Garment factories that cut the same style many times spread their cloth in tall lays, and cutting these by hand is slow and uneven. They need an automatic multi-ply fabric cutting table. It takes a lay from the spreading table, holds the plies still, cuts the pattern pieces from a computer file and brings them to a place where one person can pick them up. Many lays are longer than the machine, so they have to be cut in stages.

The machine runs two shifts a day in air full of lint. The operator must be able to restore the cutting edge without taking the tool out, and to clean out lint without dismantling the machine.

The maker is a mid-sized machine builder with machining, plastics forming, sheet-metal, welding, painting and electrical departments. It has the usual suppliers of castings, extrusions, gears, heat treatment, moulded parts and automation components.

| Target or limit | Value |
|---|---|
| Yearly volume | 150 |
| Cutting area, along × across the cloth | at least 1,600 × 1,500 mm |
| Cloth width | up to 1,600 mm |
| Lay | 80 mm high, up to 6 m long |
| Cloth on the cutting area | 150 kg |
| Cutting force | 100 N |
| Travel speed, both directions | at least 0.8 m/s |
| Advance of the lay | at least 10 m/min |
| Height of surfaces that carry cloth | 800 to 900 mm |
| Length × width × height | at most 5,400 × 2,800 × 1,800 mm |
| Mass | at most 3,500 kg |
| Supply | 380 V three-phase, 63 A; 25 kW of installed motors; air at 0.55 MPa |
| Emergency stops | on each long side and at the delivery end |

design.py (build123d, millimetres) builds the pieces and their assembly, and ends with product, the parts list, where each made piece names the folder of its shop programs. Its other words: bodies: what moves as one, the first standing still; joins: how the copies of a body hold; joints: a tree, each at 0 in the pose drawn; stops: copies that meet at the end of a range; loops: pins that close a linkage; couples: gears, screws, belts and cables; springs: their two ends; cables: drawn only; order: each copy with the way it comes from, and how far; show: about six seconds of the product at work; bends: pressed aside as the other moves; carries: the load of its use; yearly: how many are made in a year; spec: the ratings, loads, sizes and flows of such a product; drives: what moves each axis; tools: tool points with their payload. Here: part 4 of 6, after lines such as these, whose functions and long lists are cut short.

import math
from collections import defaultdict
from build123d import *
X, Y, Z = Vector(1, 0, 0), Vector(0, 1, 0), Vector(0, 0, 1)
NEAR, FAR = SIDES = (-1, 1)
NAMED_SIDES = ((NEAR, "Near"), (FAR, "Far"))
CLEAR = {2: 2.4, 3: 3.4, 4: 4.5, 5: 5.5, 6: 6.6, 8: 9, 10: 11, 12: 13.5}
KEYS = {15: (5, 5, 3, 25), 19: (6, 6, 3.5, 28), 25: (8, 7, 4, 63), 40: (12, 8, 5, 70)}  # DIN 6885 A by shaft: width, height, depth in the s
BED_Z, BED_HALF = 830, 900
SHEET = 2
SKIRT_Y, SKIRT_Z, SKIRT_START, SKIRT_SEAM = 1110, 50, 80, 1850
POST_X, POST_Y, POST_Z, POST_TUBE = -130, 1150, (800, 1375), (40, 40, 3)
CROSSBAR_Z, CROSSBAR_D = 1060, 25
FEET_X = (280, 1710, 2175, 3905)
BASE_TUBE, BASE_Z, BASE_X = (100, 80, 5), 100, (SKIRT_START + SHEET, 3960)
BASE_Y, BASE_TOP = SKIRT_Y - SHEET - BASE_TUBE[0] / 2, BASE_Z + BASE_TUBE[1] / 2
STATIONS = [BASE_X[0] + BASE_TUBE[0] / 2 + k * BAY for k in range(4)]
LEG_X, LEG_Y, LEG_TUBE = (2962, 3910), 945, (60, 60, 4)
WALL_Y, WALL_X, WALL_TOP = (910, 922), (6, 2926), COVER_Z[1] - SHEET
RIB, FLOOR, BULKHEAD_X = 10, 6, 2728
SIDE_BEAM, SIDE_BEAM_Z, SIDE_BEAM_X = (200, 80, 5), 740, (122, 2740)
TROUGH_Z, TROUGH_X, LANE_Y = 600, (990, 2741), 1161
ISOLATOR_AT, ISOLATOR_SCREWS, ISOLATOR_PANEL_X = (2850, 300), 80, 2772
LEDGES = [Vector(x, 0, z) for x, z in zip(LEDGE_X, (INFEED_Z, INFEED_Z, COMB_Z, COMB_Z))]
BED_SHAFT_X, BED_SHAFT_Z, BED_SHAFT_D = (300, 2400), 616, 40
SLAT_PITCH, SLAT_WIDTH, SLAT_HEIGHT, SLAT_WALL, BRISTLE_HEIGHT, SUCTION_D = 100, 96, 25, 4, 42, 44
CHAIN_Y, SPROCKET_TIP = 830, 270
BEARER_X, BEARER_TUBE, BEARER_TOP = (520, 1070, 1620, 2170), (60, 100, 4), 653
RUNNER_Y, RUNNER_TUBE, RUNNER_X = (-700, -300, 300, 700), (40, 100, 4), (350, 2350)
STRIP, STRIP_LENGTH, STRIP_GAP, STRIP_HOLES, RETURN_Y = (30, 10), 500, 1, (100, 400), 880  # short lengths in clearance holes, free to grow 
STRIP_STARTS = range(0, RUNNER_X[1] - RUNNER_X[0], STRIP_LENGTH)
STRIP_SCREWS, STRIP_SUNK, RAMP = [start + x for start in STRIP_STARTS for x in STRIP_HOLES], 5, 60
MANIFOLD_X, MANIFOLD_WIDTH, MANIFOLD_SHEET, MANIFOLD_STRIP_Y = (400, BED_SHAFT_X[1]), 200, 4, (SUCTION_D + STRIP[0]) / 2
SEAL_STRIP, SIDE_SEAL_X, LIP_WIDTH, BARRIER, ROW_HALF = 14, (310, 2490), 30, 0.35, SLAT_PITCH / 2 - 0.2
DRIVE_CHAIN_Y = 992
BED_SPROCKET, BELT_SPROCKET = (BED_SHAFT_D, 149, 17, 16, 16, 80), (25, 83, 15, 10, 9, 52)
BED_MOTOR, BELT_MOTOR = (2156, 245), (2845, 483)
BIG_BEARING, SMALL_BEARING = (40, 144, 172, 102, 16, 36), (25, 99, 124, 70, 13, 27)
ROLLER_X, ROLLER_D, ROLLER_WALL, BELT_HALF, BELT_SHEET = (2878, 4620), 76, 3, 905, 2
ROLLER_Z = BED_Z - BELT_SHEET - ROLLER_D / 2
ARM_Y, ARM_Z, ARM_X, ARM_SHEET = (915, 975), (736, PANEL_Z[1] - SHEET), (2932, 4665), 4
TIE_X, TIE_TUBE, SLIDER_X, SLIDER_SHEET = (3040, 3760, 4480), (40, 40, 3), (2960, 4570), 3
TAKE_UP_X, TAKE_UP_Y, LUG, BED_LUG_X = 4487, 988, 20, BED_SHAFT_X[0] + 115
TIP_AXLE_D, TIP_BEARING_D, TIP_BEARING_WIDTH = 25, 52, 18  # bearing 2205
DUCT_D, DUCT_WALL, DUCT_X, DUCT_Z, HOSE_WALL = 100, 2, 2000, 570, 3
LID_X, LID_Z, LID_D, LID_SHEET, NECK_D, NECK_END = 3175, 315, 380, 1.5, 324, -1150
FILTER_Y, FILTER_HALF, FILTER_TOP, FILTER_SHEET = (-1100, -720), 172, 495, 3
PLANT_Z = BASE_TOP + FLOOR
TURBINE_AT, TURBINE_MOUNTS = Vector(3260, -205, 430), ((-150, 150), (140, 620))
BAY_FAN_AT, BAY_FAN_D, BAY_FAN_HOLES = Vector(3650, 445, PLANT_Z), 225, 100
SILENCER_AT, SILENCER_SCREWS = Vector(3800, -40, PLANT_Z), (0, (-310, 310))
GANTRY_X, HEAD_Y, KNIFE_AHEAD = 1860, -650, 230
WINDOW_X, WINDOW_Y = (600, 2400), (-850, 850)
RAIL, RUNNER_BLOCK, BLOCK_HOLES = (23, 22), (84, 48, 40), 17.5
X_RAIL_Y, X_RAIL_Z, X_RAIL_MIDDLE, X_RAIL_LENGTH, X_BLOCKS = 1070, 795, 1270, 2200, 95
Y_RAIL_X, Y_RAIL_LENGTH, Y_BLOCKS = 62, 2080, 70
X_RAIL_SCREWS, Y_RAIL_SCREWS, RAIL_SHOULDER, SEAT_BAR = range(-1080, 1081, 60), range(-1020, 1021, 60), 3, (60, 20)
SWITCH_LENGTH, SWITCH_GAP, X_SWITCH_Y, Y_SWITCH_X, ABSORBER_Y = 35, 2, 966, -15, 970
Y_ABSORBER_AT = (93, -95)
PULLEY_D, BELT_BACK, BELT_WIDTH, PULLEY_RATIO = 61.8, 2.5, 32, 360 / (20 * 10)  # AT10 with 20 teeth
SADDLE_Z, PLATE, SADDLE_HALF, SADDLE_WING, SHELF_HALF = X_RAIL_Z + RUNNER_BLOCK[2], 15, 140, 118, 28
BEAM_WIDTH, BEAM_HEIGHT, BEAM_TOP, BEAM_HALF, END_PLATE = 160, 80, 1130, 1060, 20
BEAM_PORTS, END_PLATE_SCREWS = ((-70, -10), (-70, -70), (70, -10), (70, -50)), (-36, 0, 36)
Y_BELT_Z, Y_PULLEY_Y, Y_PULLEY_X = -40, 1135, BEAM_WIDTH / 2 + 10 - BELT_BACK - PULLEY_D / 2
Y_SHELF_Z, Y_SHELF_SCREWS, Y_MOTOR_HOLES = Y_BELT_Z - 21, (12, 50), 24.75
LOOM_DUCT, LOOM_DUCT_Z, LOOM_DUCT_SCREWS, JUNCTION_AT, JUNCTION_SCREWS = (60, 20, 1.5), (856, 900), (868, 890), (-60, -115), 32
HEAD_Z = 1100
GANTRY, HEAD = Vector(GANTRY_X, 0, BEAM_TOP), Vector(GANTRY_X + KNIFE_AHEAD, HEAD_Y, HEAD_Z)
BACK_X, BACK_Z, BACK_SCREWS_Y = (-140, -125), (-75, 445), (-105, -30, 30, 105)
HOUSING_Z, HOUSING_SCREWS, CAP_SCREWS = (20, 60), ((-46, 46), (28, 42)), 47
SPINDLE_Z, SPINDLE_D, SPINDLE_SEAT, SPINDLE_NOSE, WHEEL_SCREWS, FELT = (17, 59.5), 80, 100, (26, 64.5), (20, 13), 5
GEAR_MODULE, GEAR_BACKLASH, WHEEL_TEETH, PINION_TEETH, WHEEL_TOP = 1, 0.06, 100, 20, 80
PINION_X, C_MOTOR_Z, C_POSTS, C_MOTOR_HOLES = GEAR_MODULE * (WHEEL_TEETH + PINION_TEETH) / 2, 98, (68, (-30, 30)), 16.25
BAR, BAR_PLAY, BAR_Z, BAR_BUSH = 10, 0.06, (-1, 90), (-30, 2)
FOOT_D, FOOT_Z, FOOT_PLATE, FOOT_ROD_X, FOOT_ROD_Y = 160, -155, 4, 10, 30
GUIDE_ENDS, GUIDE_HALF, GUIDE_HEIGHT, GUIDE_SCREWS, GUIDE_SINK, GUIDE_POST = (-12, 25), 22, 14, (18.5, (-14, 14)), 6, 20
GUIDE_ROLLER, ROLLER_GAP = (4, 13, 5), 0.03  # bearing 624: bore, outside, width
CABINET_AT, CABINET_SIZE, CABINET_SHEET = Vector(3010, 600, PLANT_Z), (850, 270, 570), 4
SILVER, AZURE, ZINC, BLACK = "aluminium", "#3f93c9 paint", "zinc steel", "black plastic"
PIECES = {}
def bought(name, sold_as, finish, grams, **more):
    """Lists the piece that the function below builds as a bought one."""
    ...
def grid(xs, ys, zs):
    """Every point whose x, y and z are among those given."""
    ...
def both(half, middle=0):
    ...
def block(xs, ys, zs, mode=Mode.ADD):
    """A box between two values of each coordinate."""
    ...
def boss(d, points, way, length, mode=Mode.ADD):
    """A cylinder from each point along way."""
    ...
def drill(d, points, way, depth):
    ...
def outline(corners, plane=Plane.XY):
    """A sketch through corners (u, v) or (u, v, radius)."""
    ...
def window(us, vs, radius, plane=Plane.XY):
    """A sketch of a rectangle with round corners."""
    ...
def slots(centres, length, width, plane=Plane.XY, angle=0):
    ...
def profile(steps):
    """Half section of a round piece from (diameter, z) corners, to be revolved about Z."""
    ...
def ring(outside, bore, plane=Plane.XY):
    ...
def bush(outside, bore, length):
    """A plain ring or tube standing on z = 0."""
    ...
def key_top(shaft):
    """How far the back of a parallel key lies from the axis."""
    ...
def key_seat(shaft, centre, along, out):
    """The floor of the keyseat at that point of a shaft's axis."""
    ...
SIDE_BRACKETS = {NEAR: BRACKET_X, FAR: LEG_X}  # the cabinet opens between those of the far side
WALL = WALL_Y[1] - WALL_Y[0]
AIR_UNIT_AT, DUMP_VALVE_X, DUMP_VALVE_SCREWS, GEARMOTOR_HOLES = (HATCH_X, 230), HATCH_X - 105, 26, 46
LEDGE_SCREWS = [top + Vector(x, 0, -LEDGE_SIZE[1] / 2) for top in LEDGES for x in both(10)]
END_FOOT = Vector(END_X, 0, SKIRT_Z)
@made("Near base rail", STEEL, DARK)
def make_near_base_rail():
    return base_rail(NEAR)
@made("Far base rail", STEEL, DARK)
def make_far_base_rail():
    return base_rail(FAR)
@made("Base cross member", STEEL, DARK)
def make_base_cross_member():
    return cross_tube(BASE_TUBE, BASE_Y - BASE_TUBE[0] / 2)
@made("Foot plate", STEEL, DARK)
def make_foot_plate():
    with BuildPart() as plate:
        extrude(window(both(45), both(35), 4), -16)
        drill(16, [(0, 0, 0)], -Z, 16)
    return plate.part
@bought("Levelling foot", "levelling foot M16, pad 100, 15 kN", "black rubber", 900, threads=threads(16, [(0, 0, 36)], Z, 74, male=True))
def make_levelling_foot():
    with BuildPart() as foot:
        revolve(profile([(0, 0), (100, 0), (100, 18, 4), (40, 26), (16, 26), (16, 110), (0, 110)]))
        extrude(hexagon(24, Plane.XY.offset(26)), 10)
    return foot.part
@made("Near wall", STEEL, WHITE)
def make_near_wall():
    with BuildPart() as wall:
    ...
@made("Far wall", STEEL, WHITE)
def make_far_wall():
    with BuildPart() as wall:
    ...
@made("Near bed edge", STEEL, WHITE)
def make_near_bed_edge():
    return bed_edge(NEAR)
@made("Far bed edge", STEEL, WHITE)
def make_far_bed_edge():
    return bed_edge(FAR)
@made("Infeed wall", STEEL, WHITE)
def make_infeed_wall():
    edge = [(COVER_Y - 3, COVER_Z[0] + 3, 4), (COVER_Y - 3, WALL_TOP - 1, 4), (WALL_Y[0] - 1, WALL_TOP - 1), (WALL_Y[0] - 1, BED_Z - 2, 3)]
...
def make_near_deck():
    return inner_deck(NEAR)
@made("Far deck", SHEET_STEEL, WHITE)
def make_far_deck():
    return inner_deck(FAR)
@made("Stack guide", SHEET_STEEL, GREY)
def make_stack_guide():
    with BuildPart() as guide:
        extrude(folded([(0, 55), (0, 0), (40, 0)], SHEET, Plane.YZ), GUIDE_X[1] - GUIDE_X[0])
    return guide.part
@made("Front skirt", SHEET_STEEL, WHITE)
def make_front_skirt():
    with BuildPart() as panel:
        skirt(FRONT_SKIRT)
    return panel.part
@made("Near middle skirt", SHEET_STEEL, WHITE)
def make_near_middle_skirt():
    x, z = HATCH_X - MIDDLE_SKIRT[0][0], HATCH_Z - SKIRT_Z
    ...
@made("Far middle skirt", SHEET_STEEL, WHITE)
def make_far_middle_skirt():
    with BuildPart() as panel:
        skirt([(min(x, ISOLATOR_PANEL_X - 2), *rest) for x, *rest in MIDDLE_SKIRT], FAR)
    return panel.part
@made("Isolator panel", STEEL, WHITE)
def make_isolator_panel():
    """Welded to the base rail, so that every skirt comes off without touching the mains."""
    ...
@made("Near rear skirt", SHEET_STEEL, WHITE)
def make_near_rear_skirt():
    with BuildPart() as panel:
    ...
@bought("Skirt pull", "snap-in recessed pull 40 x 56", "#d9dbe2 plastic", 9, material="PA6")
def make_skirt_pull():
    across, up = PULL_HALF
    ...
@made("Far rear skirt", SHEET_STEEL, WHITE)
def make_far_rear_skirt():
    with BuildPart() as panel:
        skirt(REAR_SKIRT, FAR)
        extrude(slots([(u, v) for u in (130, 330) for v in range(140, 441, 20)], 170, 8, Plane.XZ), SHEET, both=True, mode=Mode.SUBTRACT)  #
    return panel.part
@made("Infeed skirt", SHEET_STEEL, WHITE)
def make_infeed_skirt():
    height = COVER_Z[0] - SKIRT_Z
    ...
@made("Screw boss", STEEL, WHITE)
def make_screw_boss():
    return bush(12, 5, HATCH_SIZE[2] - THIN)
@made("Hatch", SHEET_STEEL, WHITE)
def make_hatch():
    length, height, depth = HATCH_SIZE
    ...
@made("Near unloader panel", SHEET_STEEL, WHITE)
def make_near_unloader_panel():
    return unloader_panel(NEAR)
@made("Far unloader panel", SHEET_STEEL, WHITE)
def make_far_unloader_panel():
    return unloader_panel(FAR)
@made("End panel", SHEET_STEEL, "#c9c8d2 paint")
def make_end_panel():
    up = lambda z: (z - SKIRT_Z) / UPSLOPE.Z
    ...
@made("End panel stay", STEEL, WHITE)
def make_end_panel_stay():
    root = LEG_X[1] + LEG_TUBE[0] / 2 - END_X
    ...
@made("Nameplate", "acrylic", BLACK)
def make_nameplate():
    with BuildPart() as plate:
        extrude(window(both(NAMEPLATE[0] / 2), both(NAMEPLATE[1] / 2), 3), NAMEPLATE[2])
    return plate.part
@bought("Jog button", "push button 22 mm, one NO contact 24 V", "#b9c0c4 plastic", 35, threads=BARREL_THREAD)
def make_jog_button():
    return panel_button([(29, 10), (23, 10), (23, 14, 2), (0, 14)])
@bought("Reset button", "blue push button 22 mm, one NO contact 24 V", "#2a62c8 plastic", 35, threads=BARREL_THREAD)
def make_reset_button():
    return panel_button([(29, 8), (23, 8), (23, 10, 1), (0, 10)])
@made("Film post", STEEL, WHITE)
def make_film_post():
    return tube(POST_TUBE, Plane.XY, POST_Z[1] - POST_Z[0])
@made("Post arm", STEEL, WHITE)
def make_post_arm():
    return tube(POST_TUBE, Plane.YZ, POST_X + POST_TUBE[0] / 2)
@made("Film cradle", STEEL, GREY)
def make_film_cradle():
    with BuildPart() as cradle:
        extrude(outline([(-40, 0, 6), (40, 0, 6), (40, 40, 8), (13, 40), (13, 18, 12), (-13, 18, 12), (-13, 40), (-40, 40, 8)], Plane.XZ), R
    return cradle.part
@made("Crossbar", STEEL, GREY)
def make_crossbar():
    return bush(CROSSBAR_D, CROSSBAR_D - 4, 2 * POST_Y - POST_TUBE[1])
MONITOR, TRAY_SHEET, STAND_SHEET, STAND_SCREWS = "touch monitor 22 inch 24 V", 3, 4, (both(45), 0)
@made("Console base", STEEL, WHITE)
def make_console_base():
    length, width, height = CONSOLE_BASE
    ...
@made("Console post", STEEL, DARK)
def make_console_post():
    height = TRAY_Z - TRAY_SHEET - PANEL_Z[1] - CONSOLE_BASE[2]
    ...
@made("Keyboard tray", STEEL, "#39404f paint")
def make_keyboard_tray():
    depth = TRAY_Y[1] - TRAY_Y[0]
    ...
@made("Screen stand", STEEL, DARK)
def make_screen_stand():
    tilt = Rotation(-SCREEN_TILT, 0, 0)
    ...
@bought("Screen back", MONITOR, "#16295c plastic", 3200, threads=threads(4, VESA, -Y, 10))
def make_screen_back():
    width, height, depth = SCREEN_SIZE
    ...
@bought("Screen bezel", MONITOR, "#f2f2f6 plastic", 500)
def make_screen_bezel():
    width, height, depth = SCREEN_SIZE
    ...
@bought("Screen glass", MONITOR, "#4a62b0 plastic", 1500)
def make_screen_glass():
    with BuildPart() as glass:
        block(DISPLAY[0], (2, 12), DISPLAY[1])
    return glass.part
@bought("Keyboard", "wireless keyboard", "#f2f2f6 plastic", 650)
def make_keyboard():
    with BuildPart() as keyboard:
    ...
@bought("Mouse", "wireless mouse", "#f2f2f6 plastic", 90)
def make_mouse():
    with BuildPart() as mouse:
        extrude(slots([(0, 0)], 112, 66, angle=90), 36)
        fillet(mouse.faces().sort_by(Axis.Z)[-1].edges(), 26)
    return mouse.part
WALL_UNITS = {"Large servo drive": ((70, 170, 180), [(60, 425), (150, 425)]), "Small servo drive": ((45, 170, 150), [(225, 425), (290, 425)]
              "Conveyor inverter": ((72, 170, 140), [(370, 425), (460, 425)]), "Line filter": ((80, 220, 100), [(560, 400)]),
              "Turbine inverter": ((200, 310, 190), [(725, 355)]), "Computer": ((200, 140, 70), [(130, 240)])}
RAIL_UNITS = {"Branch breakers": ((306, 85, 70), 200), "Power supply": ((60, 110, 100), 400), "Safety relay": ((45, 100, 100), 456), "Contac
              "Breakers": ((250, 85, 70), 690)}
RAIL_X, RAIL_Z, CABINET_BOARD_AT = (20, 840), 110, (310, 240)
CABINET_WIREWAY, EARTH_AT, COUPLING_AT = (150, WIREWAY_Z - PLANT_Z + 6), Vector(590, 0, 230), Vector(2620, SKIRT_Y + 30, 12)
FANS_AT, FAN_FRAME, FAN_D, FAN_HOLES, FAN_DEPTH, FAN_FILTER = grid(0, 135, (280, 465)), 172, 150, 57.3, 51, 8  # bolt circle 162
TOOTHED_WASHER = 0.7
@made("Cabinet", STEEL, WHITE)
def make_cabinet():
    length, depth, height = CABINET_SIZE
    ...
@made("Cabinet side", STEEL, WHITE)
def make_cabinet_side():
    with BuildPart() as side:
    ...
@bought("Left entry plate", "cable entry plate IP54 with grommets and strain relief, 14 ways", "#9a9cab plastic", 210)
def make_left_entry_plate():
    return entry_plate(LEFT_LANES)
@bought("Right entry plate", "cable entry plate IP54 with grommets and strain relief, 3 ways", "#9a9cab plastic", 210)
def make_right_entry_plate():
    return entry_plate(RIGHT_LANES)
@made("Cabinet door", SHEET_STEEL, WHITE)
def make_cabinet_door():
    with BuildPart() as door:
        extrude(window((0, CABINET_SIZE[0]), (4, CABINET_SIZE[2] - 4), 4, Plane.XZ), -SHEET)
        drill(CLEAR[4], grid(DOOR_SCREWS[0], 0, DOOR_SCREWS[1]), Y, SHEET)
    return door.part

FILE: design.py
def wall_unit(width, height, depth):
    """A drive or like unit on its mounting foot, with cooling slots above and a terminal strip in front."""
    with BuildPart() as unit:
        block(both(width / 2), (0, 3), both(height / 2))
        block(both(width / 2), (3, depth - 10), both(height / 2 - 16))
        block(both(width / 2 - 8), (depth - 10, depth), (24 - height / 2, 0))
        with Locations(*grid(0, range(15, depth - 20, 12), height / 2 - 16)):
            Box(width - 16, 4, 8, mode=Mode.SUBTRACT)
        drill(CLEAR[4], grid(0, 0, both(height / 2 - 8)), Y, 3)
    return unit.part


def rail_unit(width, height, depth):
    """A unit that snaps on a 35 mm top-hat rail (EN 60715)."""
    with BuildPart() as unit:
        extrude(outline([(4, -height / 2), (depth - 25, -height / 2), (depth - 25, -22), (depth, -22), (depth, 22), (depth - 25, 22), (depth - 25, height / 2),
                         (4, height / 2), (4, 17.6), (6.5, 17), (6.5, 17.6), (7.5, 17.6), (7.5, -17.6), (6.5, -17.6), (6.5, -17), (4, -17.6)], Plane.YZ), width / 2, both=True)
    return unit.part


@bought("Large servo drive", "servo drive 380 V 1.5 kW with safe torque off, braking resistor and dynamic brake", "#d5d7da plastic", 1700)
def make_large_servo_drive():
    return wall_unit(*WALL_UNITS["Large servo drive"][0])


@bought("Small servo drive", "servo drive 220 V 400 W with safe torque off and dynamic brake", "#d5d7da plastic", 900)
def make_small_servo_drive():
    return wall_unit(*WALL_UNITS["Small servo drive"][0])

@bought("Conveyor inverter", "inverter 380 V 1.5 kW with heat sink and fan", BLACK, 1300)
def make_conveyor_inverter():
    return wall_unit(*WALL_UNITS["Conveyor inverter"][0])


@bought("Line filter", "three-phase line filter 380 V 63 A", ZINC, 2400)
def make_line_filter():
    return wall_unit(*WALL_UNITS["Line filter"][0])


@bought("Turbine inverter", "inverter 380 V 18.5 kW with heat sink and fan", BLACK, 8500)
def make_turbine_inverter():
    return wall_unit(*WALL_UNITS["Turbine inverter"][0])


@bought("Computer", "industrial computer 24 V with six-axis motion controller", SILVER, 1900)
def make_computer():
    return wall_unit(*WALL_UNITS["Computer"][0])


@bought("Top-hat rail", "top-hat rail 35 x 7.5, EN 60715", ZINC, 290)
def make_top_hat_rail():
    edge = [(0, 13.5), (6.5, 13.5), (6.5, 17.5), (7.5, 17.5), (7.5, 12.5), (1, 12.5)]
    length = RAIL_X[1] - RAIL_X[0]
    with BuildPart() as rail:
        extrude(outline(edge + [(y, -z) for y, z in edge[::-1]], Plane.YZ), length)
        drill(CLEAR[4], grid((12, length - 12), 0, 0), Y, 1)
    return rail.part


@bought("Power supply", "power supply 220 V to 24 V 10 A", SILVER, 800)
def make_power_supply():
    return rail_unit(*RAIL_UNITS["Power supply"][0])


@bought("Safety relay", "two-channel safety relay 24 V with manual reset, instant and delayed contacts", "#e6c619 plastic", 320)
def make_safety_relay():
    return rail_unit(*RAIL_UNITS["Safety relay"][0])


@bought("Contactor", "three-pole contactor 380 V 65 A, coil 24 V", "#4a4d52 plastic", 850)
def make_contactor():
    return rail_unit(*RAIL_UNITS["Contactor"][0])


@bought("Breakers", "main circuit breaker 380 V 63 A and control breaker 6 A with neutral and earth terminals", "#d5d7da plastic", 1600)
def make_breakers():
    return rail_unit(*RAIL_UNITS["Breakers"][0])


@bought("Branch breakers", "row of circuit breakers 380 V on a busbar: one 50 A, two 10 A and four 6 A", "#d5d7da plastic", 2000)
def make_branch_breakers():
    return rail_unit(*RAIL_UNITS["Branch breakers"][0])


ISOLATOR = Vector(ISOLATOR_AT[0], SKIRT_Y - SHEET + FLOOR, ISOLATOR_AT[1])
SUPPLY_GLAND, PLUG_AT = Vector(27, 95, 35), Vector(3300, SKIRT_Y + 70, 55)


@bought("Isolator", "enclosed four-pole isolator switch 380 V 63 A with supply gland", "#e6c619 plastic", 700)
def make_isolator():
    with BuildPart() as isolator:
        extrude(window(both(50), both(90), 8), 3)
        extrude(window(both(50), both(70), 8), 70)
        boss(50, [(0, 0, 70)], Z, 10)
        block(both(7), both(30), (80, 98))
        boss(36, [SUPPLY_GLAND], -Y, 25)
        drill(CLEAR[5], grid(0, both(ISOLATOR_SCREWS), 0), Z, 3)
    return isolator.part


@bought("Mains plug", "mains plug IEC 60309, five poles, 380 V 63 A", "#c0281e plastic", 750)
def make_mains_plug():
    with BuildPart() as plug:
        revolve(profile([(0, 0), (44, 0), (48, 35), (78, 70), (84, 150), (2 * PLUG_AT.Z, 150), (2 * PLUG_AT.Z, 180), (70, 180), (70, 245), (62, 245), (62, 185), (0, 185)]))
        boss(8, [(X * 18).rotate(Axis.Z, 72 * k) + Z * 185 for k in range(5)], Z, 55)
    return plug.part


def grommet(hole, sheet, cable_d):
    """It sits in a sheet whose face is at z = 0."""
    with BuildPart() as piece:
        revolve(profile([(cable_d, 2), (hole + 6, 2, 1), (hole + 6, 0), (hole, 0), (hole, -sheet), (hole + 1.6, -sheet), (hole - 1, -sheet - 3), (cable_d, -sheet - 3)]))
    return piece.part


@bought("Panel grommet", "rubber grommet 20 x 2, bore 7", "black rubber", 3, material="rubber NBR")
def make_panel_grommet():
    return grommet(20, SHEET, 7)


@bought("Tray grommet", "rubber grommet 20 x 3, bore 7", "black rubber", 3, material="rubber NBR")
def make_tray_grommet():
    return grommet(20, TRAY_SHEET, 7)


@bought("Bulkhead grommet", "sealing rubber grommet 40, bore 10", "black rubber", 15, material="rubber NBR")
def make_bulkhead_grommet():
    return grommet(40, FLOOR, 10)


@bought("Air unit", "air filter and regulator G1/4 with gauge, 0.55 MPa", "#c9ccd2 plastic", 450)
def make_air_unit():
    with BuildPart() as unit:
        block(both(60), both(15), (0, 3))
        block(both(25), both(20), (3, 48))
        boss(38, [(0, -20, 26)], -Y, 55)
        boss(30, [(0, 20, 26)], Y, 40)
        drill(CLEAR[5], grid(both(50), 0, 0), Z, 3)
    return unit.part


@bought("Dump valve", "3/2 solenoid exhaust valve G1/4, normally vented, 24 V 2 W", SILVER, 260)
def make_dump_valve():
    with BuildPart() as valve:
        block(both(DUMP_VALVE_SCREWS + 7), both(15), (0, 3))
        block(both(18), both(20), (3, 48))
        block(both(11), (20, 55), (12, 40))
        drill(CLEAR[5], grid(both(DUMP_VALVE_SCREWS), 0, 0), Z, 3)
    return valve.part


@bought("Air coupling", "quick coupling for 8 mm air tube, 7.2 bore", "brass", 70)
def make_air_coupling():
    with BuildPart() as coupling:
        revolve(profile([(6, 0), (15, 0), (15, 14), (2 * COUPLING_AT.Z, 14), (2 * COUPLING_AT.Z, 55), (12, 55), (12, 30), (6, 30)]))
    return coupling.part


@bought("Cabinet fan", "axial fan 172 x 51, 24 V 18 W, 410 m3/h, with two-core lead", BLACK, 820)
def make_cabinet_fan():
    with BuildPart() as fan:
        boss(FAN_FRAME, [(0, 0, 0)], Z, FAN_DEPTH)
        drill(FAN_D, [(0, 0, 0)], Z, FAN_DEPTH)
        boss(80, [(0, 0, 4)], Z, FAN_DEPTH - 8)
        with Locations((0, 0, FAN_DEPTH / 2)), PolarLocations(56, 7):
            Box(38.5, 26, 2, rotation=(40, 0, 0))
        drill(CLEAR[4], grid(both(FAN_HOLES), both(FAN_HOLES), 0), Z, FAN_DEPTH)
    return fan.part


@bought("Fan filter", "filter guard for a 172 fan, with G3 mat, IP54", BLACK, 90)
def make_fan_filter():
    with BuildPart() as guard:  # the mat behind the grille is left off
        boss(FAN_FRAME + 4, [(0, 0, 0)], Z, FAN_FILTER)
        for y in range(-66, 67, 11):
            extrude(slots([(0, y)], 2 * math.sqrt((FAN_D / 2 - 1) ** 2 - y ** 2), 9.5), FAN_FILTER, mode=Mode.SUBTRACT)
        drill(CLEAR[4], grid(both(FAN_HOLES), both(FAN_HOLES), 0), Z, FAN_FILTER)
    return guard.part


@bought("Bay fan", "axial fan 225 x 80 with finger guard, 220 V 75 W, 1000 m3/h, with three-core lead", BLACK, 1900)
def make_bay_fan():
    """Draws room air in at the far skirt's vents, past cabinet and turbine motor, and blows it out under the machine: 2.6 kW warm it by 8 K."""
    with BuildPart() as fan:
        extrude(window(both(BAY_FAN_HOLES + 20), both(BAY_FAN_HOLES + 20), 10), 3)
        for y in range(-100, 101, 10):
            extrude(slots([(0, y)], 2 * math.sqrt((BAY_FAN_D / 2 - 4) ** 2 - y ** 2), 8), 3, mode=Mode.SUBTRACT)
        extrude(ring(BAY_FAN_D + 6, BAY_FAN_D), 80)
        boss(90, [(0, 0, 0)], Z, 70)
        with Locations((0, 0, 45)), PolarLocations(72, 5):
            Box(66, 50, 2, rotation=(40, 0, 0))
        drill(CLEAR[5], grid(both(BAY_FAN_HOLES), both(BAY_FAN_HOLES), 0), Z, 3)
    return fan.part


@bought("Earth lug", "earth ring terminal M6 for 16 mm2", "brass", 8)
def make_earth_lug():
    with BuildPart() as lug:
        extrude(slots([(8, 0)], 28, 12), 2)
        boss(9, [(12, 0, 4.5)], X, 16)
        drill(CLEAR[6], [(0, 0, 0)], Z, 2)
    return lug.part


@bought("Toothed washer", "toothed lock washer DIN 6798 A M6", ZINC, 0.3)
def make_toothed_washer():
    return bush(11, 6.4, TOOTHED_WASHER)


# ---------------------------------------------------------------- how copies are placed and put in
PLACES, BODIES, JOINS, ORDER = defaultdict(list), defaultdict(list, frame=[]), [], []
JOINTS, COUPLES, DRIVES, STOPS, SPRINGS, LOOPS, BENDS, CABLES = [], [], [], [], [], [], [], []
STANDARDS = {"Cap screw": "ISO4762 M", "Button screw": "ISO7380 M", "Countersunk screw": "ISO10642 M", "Hexagon bolt": "ISO4017 M",
             "Set screw": "ISO4026 M", "Dowel pin": "ISO2338 "}


def facing(point, way, across=None):
    """A place at point with the piece's Z along way and its X along across."""
    return Plane(point, x_dir=across or (Y if abs(way.X) > 0.5 else X), z_dir=way).location


def on_side(side, x, y, z):
    """A place on the far side, or the same turned round on the near side."""
    return Location((x, side * y, z), (0, 0, 90 - 90 * side))


def new_copy(piece, place, body):
    PLACES[piece].append(place if isinstance(place, Location) else Location(place))
    BODIES[body].append(f"{piece}-{len(PLACES[piece])}")
    return BODIES[body][-1]


def step(names, way, travel):
    """One step of the order: way is a direction, a list of straight moves outward, or how a belt gets into place."""
    how = {"in_place": way} if isinstance(way, str) else {"path": way} if isinstance(way, list) else {"from": way, "travel": travel}
    ORDER.append({"put": names, **how})
    return names


def put(piece, places, way=Z, travel=100, body="frame", **joins):
    """Puts in copies of a piece. A join such as weld=[...] names one partner for all of them, or one for each."""
    names = [new_copy(piece, place, body) for place in places]
    for kind, partners in joins.items():
        JOINS.extend([name, partners[k % len(partners)], kind] for k, name in enumerate(names))
    return step(names, way, travel)


def put_unit(parts, place, way, travel=100):
    """Puts in the parts of one bought unit, given as {piece: body}."""
    return step([new_copy(piece, place, body) for piece, body in parts.items()], way, travel)

def fasten(kind, d, length, points, way, body="frame", origin=Vector(), then=None, **joins):
    """Standard fasteners that bear at the points and come from way; then is the way out of a narrow place."""
    sold_as = f"{STANDARDS[kind]}{d}x{length}"
    piece = f"{kind} {sold_as.split()[1]}"
    PIECES[piece] = {"bought": sold_as, "finish": "blackened steel" if kind in ("Cap screw", "Set screw") else ZINC}
    return put(piece, [facing(origin + Vector(p), way) for p in points], [way * (length + 1), *(then if isinstance(then, list) else [then])] if then else way, length + 5, body, **joins)


def fit_nuts(d, points, way, body="frame", then=None):
    """Nuts that bear at the points and come from way."""
    PIECES[f"Nut M{d}"] = {"bought": f"ISO4032 M{d}", "finish": ZINC}
    return put(f"Nut M{d}", [facing(p, way) for p in points], [way * 1.5 * d, *then] if then else way, 2 * d, body)


def fit_keys(d, seats, way, body, shaft):
    """Parallel keys, tight (P9) in the keyseats of a shaft."""
    width, height, depth, length = KEYS[d]
    size = f"{width}x{height}x{length}"
    PIECES[f"Parallel key {size}"] = {"bought": f"parallel key DIN 6885 A {size}", "finish": "steel", "grams": round(width * height * length * 0.0076)}
    put(f"Parallel key {size}", [seat.location for seat in seats], way, 20, body, press=shaft)


def built_aside(name, start, way, travel=100):
    """The steps from start on are done on a bench, and go in as one."""
    ORDER[start:] = [{"group": name, "steps": ORDER[start:]}]
    step(["@" + name], way, travel)


def joint(name, kind, on, moves, at, axis, **more):
    JOINTS.append({"name": name, "type": kind, "on": on, "moves": moves, "at": Vector(at), "axis": axis, **more})


def copies(piece, part):
    return [place * part for place in PLACES[piece]]


# ---------------------------------------------------------------- assembly of frame, vacuum plant and conveyors
def weld_frame():
    """Base, chamber, manifold, filter box, cabinet, unloader and film posts: MIG-welded in a jig and painted as one."""
    rails = [put(f"{name} base rail", [(0, side * BASE_Y, BASE_Z)])[0] for side, name in NAMED_SIDES]
    crosses = put("Base cross member", grid([*STATIONS, *LEG_X], 0, BASE_Z), weld=rails[:1])
    JOINS.extend([cross, rails[1], "weld"] for cross in crosses)
    for side, rail in zip(SIDES, rails):
        put("Foot plate", grid(FEET_X, side * BASE_Y, BASE_TOP - BASE_TUBE[1]), -Z, 30, weld=[rail])
    put("Isolator panel", [ISOLATOR - Y * FLOOR], Y, 30, weld=rails[1:])
    floors = put("Chamber floor", grid(STATIONS[:3], 0, BASE_TOP), weld=crosses)
    floor = put("Plant floor", [(LID_X, 0, BASE_TOP)], weld=crosses[-1:])
    JOINS.extend([plate, cross, "weld"] for plate, cross in zip(floors + floor, crosses[1:]))
    walls = put("Near wall", [(0, -WALL_Y[1], 0)], weld=crosses) + put("Far wall", [(0, WALL_Y[0], 0)], weld=crosses)
    JOINS.extend([wall, cross, "weld"] for wall in walls for cross in crosses[1:4])
    put("Bulkhead", [(BULKHEAD_X, 0, PLANT_Z)], Z, 750, weld=walls)
    put("Return runner", [facing((RUNNER_X[1], -WALL_Y[0], RETURN_Z), -Z, -X), facing((RUNNER_X[0], WALL_Y[0], RETURN_Z), -Z)], Z, 550, weld=walls)
    bearers = put("Bed bearer", grid(BEARER_X, 0, BEARER_TOP - BEARER_TUBE[1] / 2), Z, 350, weld=walls[:1])
    JOINS.extend([bearer, walls[1], "weld"] for bearer in bearers)
    start = len(ORDER)
    manifold = put("Manifold", [(MANIFOLD_X[0], 0, BEARER_TOP)])
    for x, way in ((MANIFOLD_X[0] - MANIFOLD_SHEET, -X), (MANIFOLD_X[1], X)):
        put("Manifold end", [(x, 0, BEARER_TOP)], way, 20, weld=manifold)
    put("Manifold top", [(MANIFOLD_X[0], 0, RUNNER_TOP)], Z, 20, weld=manifold)
    JOINS.extend(["Manifold top-1", f"Manifold end-{k}", "weld"] for k in (1, 2))
    drop = put("Duct drop", [facing((DUCT_X, 0, DUCT_Z), Z, -Y)], -Z, 20, weld=manifold)
    built_aside("manifold", start, Z, 400)
    duct = put("Cross duct", [facing((DUCT_X, 0, DUCT_Z), -Y, Z)], -Y, 1200, weld=drop)
    JOINS.append([duct[0], walls[0], "weld"])
    put("Duct drop", [facing(DUCT_MOUTH + Z * DUCT_DROP, -Z, Y)], -Z, 20, weld=duct)
    runners = put("Slat runner", grid(RUNNER_X[0], RUNNER_Y, BEARER_TOP + RUNNER_TUBE[1] / 2), Z, 250)
    JOINS.extend([piece, bearer, "weld"] for piece in runners + manifold for bearer in bearers)
    infeed = put("Infeed wall", [(0, 0, 0)], -X, 20, weld=walls)
    JOINS.append([infeed[0], walls[1], "weld"])
    for (side, name), wall in zip(NAMED_SIDES, walls):
        ribs = put("Outrigger", [on_side(side, x, WALL_Y[1], BASE_TOP) for x in STATIONS], Y * side, 200, weld=[wall])
        put("Take-up lug", [on_side(side, BED_LUG_X, WALL_Y[1], BED_SHAFT_Z)], Y * side, 300, weld=[wall])
        beam = put("Side beam", [(SIDE_BEAM_X[0], side * (WALL_Y[1] + SIDE_BEAM[0] / 2), SIDE_BEAM_Z)], Z, 200, weld=[wall])
        JOINS.extend([beam[0], rib, "weld"] for rib in ribs)
        put("Rail seat", [on_side(side, X_RAIL_MIDDLE, X_RAIL_Y, X_RAIL_Z)], weld=beam)
        put("End stop", [facing((X_RAIL_MIDDLE + end * X_STOP, side * ABSORBER_Y, ABSORBER_Z), Z, X * end) for end in SIDES], weld=beam)
        if side == NEAR:
            put("Switch bracket", grid(both(X_SWITCH, X_RAIL_MIDDLE), -X_SWITCH_Y, SIDE_BEAM_TOP + POST_TUBE[1] / 2), weld=beam)
            trough = put("Chain trough", [(TROUGH_X[0], -LANE_Y, TROUGH_Z)], Z, 300)
            JOINS.extend([trough[0], rib, "weld"] for rib in ribs[1:])
        put(f"{name} bed edge", [(0, 0, 0)], weld=[wall])
    arms = put("Post arm", grid(0, both(POST_Y), POST_Z[0] + POST_TUBE[1] / 2), -X, 20, weld=infeed)
    posts = put("Film post", grid(POST_X, both(POST_Y), POST_Z[0]), -X, 20, weld=arms)
    put("Film cradle", grid(POST_X, both(POST_Y), POST_Z[1]), weld=posts)
    bar = put("Crossbar", [facing((POST_X, POST_TUBE[1] / 2 - POST_Y, CROSSBAR_Z), Y)], -X, 50, weld=posts)
    JOINS.append([bar[0], posts[1], "weld"])

    start, axis = len(ORDER), Vector(LID_X, 0, LID_Z)
    box = put("Filter box", [axis + Y * FILTER_Y[0]], weld=floor)
    inlet = put("Filter side", [axis + Vector(-FILTER_HALF, FILTER_Y[0])], -X, 20, weld=box)
    front = put("Filter front", [axis + Y * FILTER_Y[0]], -Y, 20, weld=box)
    back = put("Filter back", [axis + Y * (FILTER_Y[1] + FILTER_SHEET)], Y, 20, weld=box)
    JOINS.extend([end[0], other[0], "weld"] for end, other in ((front, inlet), (back, inlet), (front, floor), (back, floor), (inlet, floor)))
    put("Filter neck", [facing(axis + Y * NECK_END, Y)], -Y, 20, weld=front)
    put("Hose spigot", [facing(axis + Y * (FILTER_Y[1] + FILTER_SHEET + SPIGOT), -Y)], Y, 60, weld=back)
    put("Hose spigot", [facing(FILTER_MOUTH, X)], -X, 60, weld=inlet)
    built_aside("filter box", start, Z, 400)
    start = len(ORDER)
    cabinet = put("Cabinet", [CABINET_AT], weld=floor)
    for x, way in ((-CABINET_SHEET, -X), (CABINET_SIZE[0], X)):
        put("Cabinet side", [CABINET_AT + X * x], way, 20, weld=cabinet)
    built_aside("cabinet", start, Z, 600)
    legs = put("Unloader leg", grid(LEG_X, both(LEG_Y), BASE_TOP), weld=[crosses[4], crosses[4], crosses[5], crosses[5]])
    put("End panel stay", [END_FOOT + Y * y for y in both(LEG_Y)], X, 30, weld=legs[2:])
    start = len(ORDER)
    deck = put("Slider deck", [(SLIDER_X[0], 0, SLIDER_Z)])
    ties = put("Arm tie", grid(TIE_X, 0, SLIDER_Z - TIE_TUBE[1] / 2), -Z, 20, weld=deck)
    for k, (side, name) in enumerate(NAMED_SIDES):
        arm = put(f"{name} arm", [(ARM_X[0], side * ARM_Y[1], ARM_Z[0])], Y * side, 70)
        JOINS.extend([arm[0], other, "weld"] for other in ties + legs[k::2])
        put("Panel bracket", [on_side(side, x, ARM_Y[1], ARM_Z[1]) for x in SIDE_BRACKETS[side]], Y * side, 20, weld=arm)
        put("Take-up lug", [on_side(side, TAKE_UP_X, ARM_Y[1], ROLLER_Z)], Y * side, 20, weld=arm)
    built_aside("unloader frame", start, Z, 400)
    put("Levelling foot", grid(FEET_X, both(BASE_Y), 0), -Z, 80)


def fit_vacuum_plant():
    put("Air unit", [facing((AIR_UNIT_AT[0], -WALL_Y[1], AIR_UNIT_AT[1]), -Y)], -Y, 300)
    put("Dump valve", [facing((DUMP_VALVE_X, -WALL_Y[1], AIR_UNIT_AT[1]), -Y)], -Y, 300)
    fasten("Button screw", 5, 10, grid(both(50, AIR_UNIT_AT[0]) + both(DUMP_VALVE_SCREWS, DUMP_VALVE_X), -WALL_Y[1] - 3, AIR_UNIT_AT[1]), -Y)
    mounts = [TURBINE_AT + p for p in grid(*TURBINE_MOUNTS, TURBINE_FOOT)]
    put("Turbine mount", [p - Z * 30 for p in mounts], [Z * 20, X * 1200])
    fit_nuts(10, [p - Z * (30 + FLOOR) for p in mounts], -Z, then=[-Z * 100])
    turbine = put("Turbine", [TURBINE_AT], X, 1700)
    fasten("Hexagon bolt", 10, 25, mounts[:2], Z, origin=Z * 12, then=[-X * 120, Z * 500, X * 1900])
    fasten("Hexagon bolt", 10, 25, mounts[2:], Z, origin=Z * 12, then=X * 1500)
    silencer = put("Silencer", [SILENCER_AT], X, 1100)
    fasten("Cap screw", 6, 12, grid(*SILENCER_SCREWS, 5), Z, origin=SILENCER_AT, then=X * 900)
    put("Bay fan", [BAY_FAN_AT], [Z * 20, X * 1100])
    fasten("Button screw", 5, 10, grid(both(BAY_FAN_HOLES), both(BAY_FAN_HOLES), 3), Z, origin=BAY_FAN_AT, then=[Z * 100, X * 1200])
    put("Filter cartridge", [facing((LID_X, FILTER_Y[1], LID_Z), -Y)], -Y, 450, press=["Hose spigot-1"])
    spigot, outlet = Vector(LID_X, FILTER_Y[1] + FILTER_SHEET + SPIGOT, LID_Z), TURBINE_AT + TURBINE_OUTLET
    hoses = {"Suction hose": (DUCT_MOUTH, [("Duct drop-2", DUCT_MOUTH, Z), ("Hose spigot-2", FILTER_MOUTH, X)]),
             "Turbine hose": (spigot, [("Hose spigot-1", spigot, -Y), (turbine[0], TURBINE_AT + TURBINE_INLET, Y)]),
             "Exhaust sleeve": (facing(outlet - X * 25, X), [(turbine[0], outlet, -X), (silencer[0], outlet + X * 80, X)])}
    for piece, (place, ends) in hoses.items():
        name = put(piece, [place], "threaded")
        JOINS.extend([name[0], pipe, "press"] for pipe, mouth, way in ends)
        put("Hose clip", [facing(mouth + way * 12, way, X if way.Z else Z) for pipe, mouth, way in ends], "opened", clamp=name)


def fit_bearings(kind, size, body, centre, across, nuts=False):
    """A flange bearing on the outside of each wall, locked to the shaft by a set screw."""
    bore, spacing, length, width, flange, height = size
    for side in SIDES:
        out, seat = Y * side, centre + Y * side * WALL_Y[1]
        bolts = [seat + across * offset for offset in both(spacing / 2)]
        way_out = [out * 145, -Z * 150, out * 250] if size == BIG_BEARING else [out * 320]
        put_unit({f"{kind} bearing housing": "frame", f"{kind} bearing insert": body}, facing(seat, out, across), way_out)
        fasten("Cap screw", 12, 40 if nuts else 25, bolts, out, origin=out * flange)
        if nuts:
            fit_nuts(12, [p - out * WALL for p in bolts], -out, then=[Z * 300])
        fasten("Set screw", 6, 6, [seat + out * (height + 5) + across * (bore / 2 + 6)], across, body, then=way_out)
    joint(body, "hinge", "frame", body, centre, Y)


def fit_pin(centre, way, d, length, body, shaft, then=None):
    fasten("Dowel pin", d, length, [centre - way * (length / 2)], way, body, then=then, press=shaft)


def fit_chain_drive(name, body, motor_at, centre, shaft, sprocket, rating):
    """Gearmotor inside the far wall, and the roller chain outside it."""
    motor_at, output = Vector(motor_at[0], 0, motor_at[1]), f"{body} motor"
    motor = put_unit({f"{name} gearmotor": "frame", f"{name} gearmotor shaft": output}, facing(motor_at + Y * WALL_Y[0], Y, MOTOR_BOX[name]), MOTOR_WAY[name])
    fasten("Cap screw", 12, 25, grid(both(GEARMOTOR_HOLES), WALL_Y[1], both(GEARMOTOR_HOLES)), Y, origin=motor_at)
    wheels, bore = [], sprocket[0]
    fit_keys(bore, [key_seat(bore, centre + Y * DRIVE_KEY_Y, Y, Z)], [Z * 10, Y * 260], body, shaft)
    for at, across, on in ((motor_at, MOTOR_BOX[name], output), (centre, Z, body)):
        wheels += put(f"{name} sprocket", [facing(at + Y * DRIVE_CHAIN_Y, Y, across)], Y, 260, on)
        fasten("Set screw", 8, 10, [at + Y * DRIVE_KEY_Y + across * (key_top(bore) + 10)], across, on, then=[across * 10, Y * 250])
    chain = put(f"{name} drive chain", [motor_at + Y * DRIVE_CHAIN_Y], "wound")
    joint(output, "hinge", "frame", output, motor_at + Y * WALL_Y[0], Y)
    COUPLES.append({"follows": output, "drive": body, "between": wheels, "belt": chain[0]})
    DRIVES.append({"joint": body, "by": motor, **rating, "brake": False})


MOTOR_BOX = {"Bed": X, "Belt": -Z}
MOTOR_WAY = {"Bed": [-Y * 180, -X * 2400], "Belt": [-Y * 180, -Z * 130, -Y * 300, X * 2000]}


def fit_bed():
    """Shafts, chains and slats."""
    rows = grid(RUNNER_X[0], RUNNER_Y, RUNNER_TOP) + grid(MANIFOLD_X[0], both(MANIFOLD_STRIP_Y), RUNNER_TOP)
    put("Wear strip", [row + X * x for row in rows for x in STRIP_STARTS], Z, 150)
    fasten("Cap screw", 4, 10, [row + X * x for row in rows for x in STRIP_SCREWS], Z, origin=Z * (STRIP[1] - STRIP_SUNK))
    put("Manifold lip", grid((MANIFOLD_X[0] - LIP_WIDTH / 2, MANIFOLD_X[1] + LIP_WIDTH / 2), 0, RUNNER_TOP), Z, 150, glue=["Manifold top-1"])
    wheels = {}
    for x, body, piece in zip(BED_SHAFT_X, ("bed idler", "bed"), ("Bed idler shaft", "Bed drive shaft")):
        centre = Vector(x, 0, BED_SHAFT_Z)
        wheels[body] = put("Conveyor sprocket", [facing(centre + Y * side * CHAIN_Y, Y * -side, Z) for side in SIDES], Z, 400, body)
        start, hubs = len(ORDER), [centre + Y * y for y in both(CONVEYOR_KEY_Y)]
        shaft = put(piece, [centre], body=body)
        fit_keys(BED_SHAFT_D, [key_seat(BED_SHAFT_D, hub, Y, Z) for hub in hubs], Z, body, shaft)
        built_aside(f"{body} shaft", start, Y, 2250)
        fasten("Set screw", 8, 10, hubs, Z, body, Z * (key_top(BED_SHAFT_D) + 10))
        fit_bearings("Big", BIG_BEARING, body, centre, X, nuts=body == "bed idler")
    for side in SIDES:
        tip = Vector(BED_SHAFT_X[0] + BIG_BEARING[2] / 2, side * (WALL_Y[1] + TAKE_UP_Y - ARM_Y[1]), BED_SHAFT_Z)
        fit_nuts(10, [(BED_LUG_X + LUG / 2, tip.Y, tip.Z)], X, then=[Y * side * 300])
        fasten("Hexagon bolt", 10, 50, [tip + X * 50], X, then=Y * side * 300)
    fit_chain_drive("Bed", "bed", BED_MOTOR, centre, shaft, BED_SPROCKET, {"rated": 850, "peak": 1250, "speed": 86})
    idler_at = Vector(BED_SHAFT_X[0], 0, BED_SHAFT_Z)
    chains = put("Conveyor chain", [idler_at + Y * y for y in both(CHAIN_Y)], "wound")
    COUPLES.append({"follows": "bed idler", "drive": "bed", "between": [wheels["bed idler"][0], wheels["bed"][0]], "belt": chains[0]})
    for k, (seat, out) in enumerate(slat_seats(), 1):
        point, along = idler_at + seat, Y.cross(out)
        aside = X * (BED_SHAFT_X[1] + 240 - point.X) if out.Z < -0.9 else X * math.copysign(80, out.X) if out.Z < -0.1 else X * out.X * 10
        way_out = ([aside] if out.Z < 0.9 else []) + [Z * 520]
        start = len(ORDER)
        slat = put("Slat", [facing(point, out, along)])
        put("Slat seal", [facing(point + along * (SLAT_WIDTH / 2), out, along)], along, 10, glue=slat)
        for side in SIDES:
            put("Slat end cap", [facing(point + Y * side * (BED_HALF - 5), out, along)], Y * side, 15, glue=slat)
        built_aside(f"slat {k}", start, [out * 2, *way_out])
        fasten("Cap screw", 8, 12, [point + out * SLAT_WALL + Y * y for y in both(CHAIN_Y)], out, then=[out * 24, *way_out])
        start, base = len(ORDER), point + out * SLAT_HEIGHT
        row = put("Bristle row", [facing(base, out, along)], snap=slat)
        put("Barrier strip", [facing(base + along * ROW_HALF, along, out)], along, 10, glue=row)
        built_aside(f"bristles {k}", start, [out * 7, *way_out])
    put("Side seal", [on_side(side, sum(SIDE_SEAL_X) / 2, WALL_Y[0], BED_Z) for side in SIDES], Z, 120, glue=["Near wall-1", "Far wall-1"])
    for x in STRIP_STARTS[::-1]:
        put("Return strip", grid(RUNNER_X[0] + x, both(RETURN_Y), RETURN_Z), -X, 2500)
    for side in SIDES:
        fasten("Cap screw", 4, 14, grid(STRIP_SCREWS, side * RETURN_Y, -RETURN_ANGLE[2]), -Z, origin=Vector(RUNNER_X[0], 0, RETURN_Z), then=-X * 2500)
    put("Ledge", LEDGES)
    for side in SIDES:
        fasten("Cap screw", 6, 25, LEDGE_SCREWS, Y * side, origin=Y * side * WALL_Y[1], then=Z * 100)


def fit_unloader():
    drive_at, tip_at = (Vector(x, 0, ROLLER_Z) for x in ROLLER_X)
    start = len(ORDER)
    axle = put("Drive axle", [drive_at], body="belt")
    discs = [put("Roller disc", [facing(drive_at + Y * side * (BELT_HALF - 5), Y * -side)], Y * side, 140, "belt", weld=axle)[0] for side in SIDES]
    drive = put("Roller tube", [facing(drive_at - Y * BELT_HALF, Y)], Y, 2000, "belt")
    JOINS.extend([drive[0], disc, "weld"] for disc in discs)
    built_aside("drive roller", start, [X * 38, Z * 150])
    fit_bearings("Small", SMALL_BEARING, "belt", drive_at, Z)
    fit_chain_drive("Belt", "belt", BELT_MOTOR, drive_at, axle, BELT_SPROCKET, {"rated": 135, "peak": 200, "speed": 280})
    start = len(ORDER)
    tip = put("Roller tube", [facing(tip_at - Y * BELT_HALF, Y)], body="tip roller")
    ends = [put("Roller end", [facing(tip_at + Y * side * BELT_HALF, Y * side)], Y * side, 30, "tip roller", weld=tip)[0] for side in SIDES]
    axle = put("Tip axle", [tip_at], Y, 2000)
    for side, end in zip(SIDES, ends):
        face = tip_at + Y * side * BELT_HALF
        outer, inner = put_unit({"Roller bearing outer ring": "tip roller", "Roller bearing inner ring": "frame"}, facing(face, Y * -side), Y * side, 120)
        JOINS.extend([[outer, end, "press"], [inner, axle[0], "press"]])  # the inner ring has a transition fit on the h6 shafting
        put("Axle sleeve", [facing(face, Y * side)], Y * side, 110)
    built_aside("tip roller", start, X, 100)
    belt = put("Unloading belt", [drive_at], "threaded")
    fit_nuts(10, grid(TAKE_UP_X + LUG / 2, both(TAKE_UP_Y), ROLLER_Z), X)
    fasten("Hexagon bolt", 10, 140, grid(ROLLER_X[1] - TIP_AXLE_D / 2 - 140, both(TAKE_UP_Y), ROLLER_Z), -X)
    joint("tip roller", "hinge", "frame", "tip roller", tip_at, Y)
    COUPLES.append({"follows": "tip roller", "drive": "belt", "between": tip + drive, "belt": belt[0]})


# ---------------------------------------------------------------- assembly of gantry and head
def fit_button(piece, point, way, panel, body="frame"):
    put(piece, [facing(point, way)], way, 50, body)
    put("Button nut", [facing(point - way * panel, -way)], -way, 36, body)


def fit_limit_switch(face, way, wall, body, way_out):
    """A proximity switch that looks along way, locked by a nut on the wall that lies so far behind its face."""
    start = len(ORDER)
    put("Limit switch", [facing(face, way)], body=body)
    put("Switch nut", [facing(face - way * wall, way)], way, wall + 2, body)
    built_aside(f"limit switch {len(PLACES['Limit switch'])}", start, [way * (SWITCH_LENGTH - wall + 1), way_out])


def fit_idler(name, on, point, way, screw_length, nut_at, then):
    """An idler on a bolt through a slot, in which the belt's tension is set."""
    sleeve, wheel = put_unit({"Idler sleeve": on, "Idler wheel": name}, facing(point, way), way, 50)
    fasten("Cap screw", 12, screw_length, [point + way * 21], way, on)
    fit_nuts(12, [point - way * nut_at], -way, on, [then])
    joint(name, "hinge", on, name, point, way)
    return wheel


def build_gantry():
    """Beam, end plates, saddles, Y rails and Y drive."""
    outer = BEAM_HALF + END_PLATE
    put("Beam", [GANTRY], body="gantry")
    for side, shelf in ((NEAR, "Y idler shelf"), (FAR, "Y motor shelf")):
        start = len(ORDER)
        put("Gantry end plate", [GANTRY + Y * side * X_RAIL_Y], body="gantry")
        put(shelf, [GANTRY + Vector(Y_PULLEY_X, side * Y_PULLEY_Y, Y_SHELF_Z)], Y * side, 30, "gantry")
        fasten("Cap screw", 5, 30, grid(Y_SHELF_SCREWS, side * BEAM_HALF, Y_SHELF_Z - PLATE / 2), Y * -side, "gantry", GANTRY)
        built_aside(f"leg with {shelf}", start, Y * side, 30)
        fasten("Cap screw", 8, 40, [(x, side * outer, z) for x, z in BEAM_PORTS], Y * side, "gantry", GANTRY)
    for x in both(Y_RAIL_X):
        put("Y rail", [facing(GANTRY + X * x, Z, Y)], Z, 50, "gantry")
    fasten("Cap screw", 6, 25, grid(both(Y_RAIL_X), Y_RAIL_SCREWS, RAIL[1] - 9), Z, "gantry", GANTRY)
    for y in both(Y_BLOCKS, HEAD_Y)[::-1]:
        put("Runner block", [facing(GANTRY + p, Z, Y) for p in grid(both(Y_RAIL_X), y, 0)], -Y, 600, "carriage")
    proud = BEAM_TOP - BEAM_HEIGHT - HEAD_Z - BACK_Z[0] - SWITCH_GAP
    for side in SIDES:  # the sharpener's shelf trips the switch as the back plate meets the absorber, which stops the foot short of the bed's edge
        for piece, reach in (("Shock absorber", Y_ABSORBER), ("Absorber nut", BEAM_HALF)):
            put(piece, [facing(GANTRY + Vector(Y_ABSORBER_AT[0], side * reach, Y_ABSORBER_AT[1]), Y * -side)], [Y * -side * 100, X * 100], body="gantry")
        fit_limit_switch(GANTRY + Vector(Y_SWITCH_X, side * Y_SWITCH, -BEAM_HEIGHT - proud), -Z, proud, "gantry", -X * 150)
    junction_at = GANTRY + Vector(JUNCTION_AT[0], -outer, JUNCTION_AT[1])
    put("Junction box", [facing(junction_at, -Y)], -Y, 100, "gantry")
    fasten("Button screw", 4, 10, grid(both(JUNCTION_SCREWS), -3, 0), -Y, "gantry", junction_at)
    put("Loom duct", [(GANTRY_X - SADDLE_HALF - LOOM_DUCT[0] / 2, -X_RAIL_Y, LOOM_DUCT_Z[0])], -X, 30, "gantry")
    fasten("Button screw", 4, 10, grid(GANTRY_X - SADDLE_HALF - LOOM_DUCT[2], -X_RAIL_Y, LOOM_DUCT_SCREWS), -X, "gantry", then=-X * LOOM_DUCT[0])
    pulley_at = GANTRY + Vector(Y_PULLEY_X, Y_PULLEY_Y, Y_BELT_Z)
    motor = put_unit({"Y motor": "gantry", "Y motor shaft": "Y drive"}, pulley_at - Z * (21 + PLATE), -Z, 250)
    fasten("Cap screw", 5, 20, grid(both(Y_MOTOR_HOLES), both(Y_MOTOR_HOLES), -26), Z, "gantry", pulley_at)
    pulley = put("Y pulley", [pulley_at], Z, 50, "Y drive")
    fasten("Set screw", 5, 12, [pulley_at + X * 21], X, "Y drive")
    idler = fit_idler("Y idler", "gantry", pulley_at - Y * 2 * Y_PULLEY_Y, Z, 70, 21 + PLATE, -Y * 100)
    belt = put("Y belt", [GANTRY + Vector(Y_PULLEY_X, 0, Y_BELT_Z)], "threaded", body="gantry")
    put("Saddle", [on_side(side, GANTRY_X, X_RAIL_Y, SADDLE_Z) for side in SIDES], -Z, 30, "gantry")
    fasten("Cap screw", 8, 30, grid(END_PLATE_SCREWS, both(X_RAIL_Y), SADDLE_Z - BEAM_TOP), -Z, "gantry", GANTRY)
    joint("Y", "slide", "gantry", "carriage", GANTRY + Y * HEAD_Y, Y, range=[y - HEAD_Y for y in WINDOW_Y], after={"Y chain 1": 0})  # that link stays on the beam
    joint("Y drive", "hinge", "gantry", "Y drive", pulley_at, Z)
    COUPLES.append({"follows": "Y drive", "drive": "Y", "ratio": PULLEY_RATIO, "between": [pulley[0], "Belt clamp-3"], "belt": belt[0]})
    COUPLES.append({"follows": "Y idler", "drive": "Y drive", "between": [idler, pulley[0]], "belt": belt[0]})
    DRIVES.append({"joint": "Y", "by": motor, "rated": 370, "peak": 1100, "speed": 1000, "brake": False})


def build_spindle():
    """Housing, bearings, hollow spindle and its gear drive."""
    housing = put("Spindle housing", [HEAD], body="lift")
    bearings = [put_unit({"Spindle bearing outer ring": "lift", "Spindle bearing inner ring": "spindle"}, HEAD + Z * (HOUSING_Z[1] - depth), Z, 30) for depth in (20, 10)]
    cap_top = HOUSING_Z[1] + CAP_PLATE
    put("Bearing cap", [HEAD + Z * HOUSING_Z[1]], Z, 20, "lift")
    fasten("Cap screw", 4, 12, grid(both(CAP_SCREWS), both(CAP_SCREWS), cap_top), Z, "lift", HEAD)
    spindle = put("Spindle", [HEAD], -Z, 60, "spindle")
    for outer, inner in bearings:
        JOINS.extend([[outer, housing[0], "press"], [inner, spindle[0], "press"]])
    put("Knife bar bush", [HEAD + Z * SPINDLE_NOSE[1]], Z, 60, "spindle", press=spindle)
    put("Foot rod bush", [HEAD + p for p in grid(FOOT_ROD_X, both(FOOT_ROD_Y), SPINDLE_Z[0])], -Z, 50, "spindle", press=spindle)
    start = len(ORDER)
    wheel = put("Steering wheel", [HEAD + Z * HOUSING_Z[1]], body="spindle")
    put("Oil felt", [HEAD + Z * (SPINDLE_NOSE[1] + BAR_BUSH[1])], -Z, 20, "spindle", press=wheel)
    built_aside("steering wheel", start, Z, 30)
    fasten("Cap screw", 5, 30, grid(both(WHEEL_SCREWS[0]), both(WHEEL_SCREWS[1]), WHEEL_TOP), Z, "spindle", HEAD)
    put("Motor post", [HEAD + p for p in grid(*C_POSTS, cap_top)], Z, 30, "lift")
    start, motor_at = len(ORDER), HEAD + Vector(PINION_X, 0, C_MOTOR_Z)
    put("C motor plate", [motor_at], body="lift")
    motor = put_unit({"C motor": "lift", "C motor shaft": "C rotor"}, facing(motor_at, Z, -X), Z, 40)
    fasten("Cap screw", 4, 10, [(side * C_MOTOR_HOLES, side * C_MOTOR_HOLES, 5) for side in SIDES], Z, "lift", motor_at)
    gap = X.rotate(Axis.Z, 180 / PINION_TEETH)
    pinion = put("Steering pinion", [facing(motor_at - Z * 29, Z, gap)], -Z, 30, "C rotor")
    put("Set screw M4x4", [facing(motor_at - Z * 12.5 + gap * 8, gap, Z)], gap, 10, "C rotor")
    PIECES["Set screw M4x4"] = {"bought": "ISO4026 M4x4"}
    built_aside("steering motor", start, Z, 40)
    fasten("Cap screw", 5, 14, grid(*C_POSTS, C_MOTOR_Z), Z, "lift", HEAD)  # the backlash is set in the play of these screws
    joint("C", "hinge", "lift", "spindle", HEAD + Z * 50, Z)
    joint("C rotor", "hinge", "lift", "C rotor", motor_at, Z)
    COUPLES.append({"follows": "C rotor", "drive": "C", "ratio": -WHEEL_TEETH / PINION_TEETH, "between": pinion + wheel})
    DRIVES.append({"joint": "C", "by": motor, "rated": 1.5, "peak": 4.5, "speed": 1080, "brake": False})


def fit_guide(point, way, body, screw_length):
    """A guide block with three ball bearings as rollers; the one behind the blade takes the cutting force."""
    start, place = len(ORDER), facing(point, way)
    bore, outside, width = GUIDE_ROLLER
    guide = put("Blade guide", [place], way, 30, body)
    for side, (centre, axis) in ROLLERS.items():
        name, centre = f"{body} {side} roller", (place * Pos(centre)).position
        outer, inner = put_unit({"Guide roller": name, "Guide roller inner ring": body}, facing(centre - axis * (width / 2), axis), way, 20)
        length, inside = (40, 20) if side == "back" else (16, width / 2)
        pin = fasten("Dowel pin", bore, length, [centre - axis * inside], axis, body, press=guide)
        JOINS.append([inner, pin[0], "press"])
        joint(name, "hinge", body, name, centre, axis)
    built_aside(f"{body} guide", start, way, 30)
    fasten("Cap screw", 4, screw_length, grid(*GUIDE_SCREWS, 0), way, body, point + way * (GUIDE_HEIGHT - GUIDE_SINK))
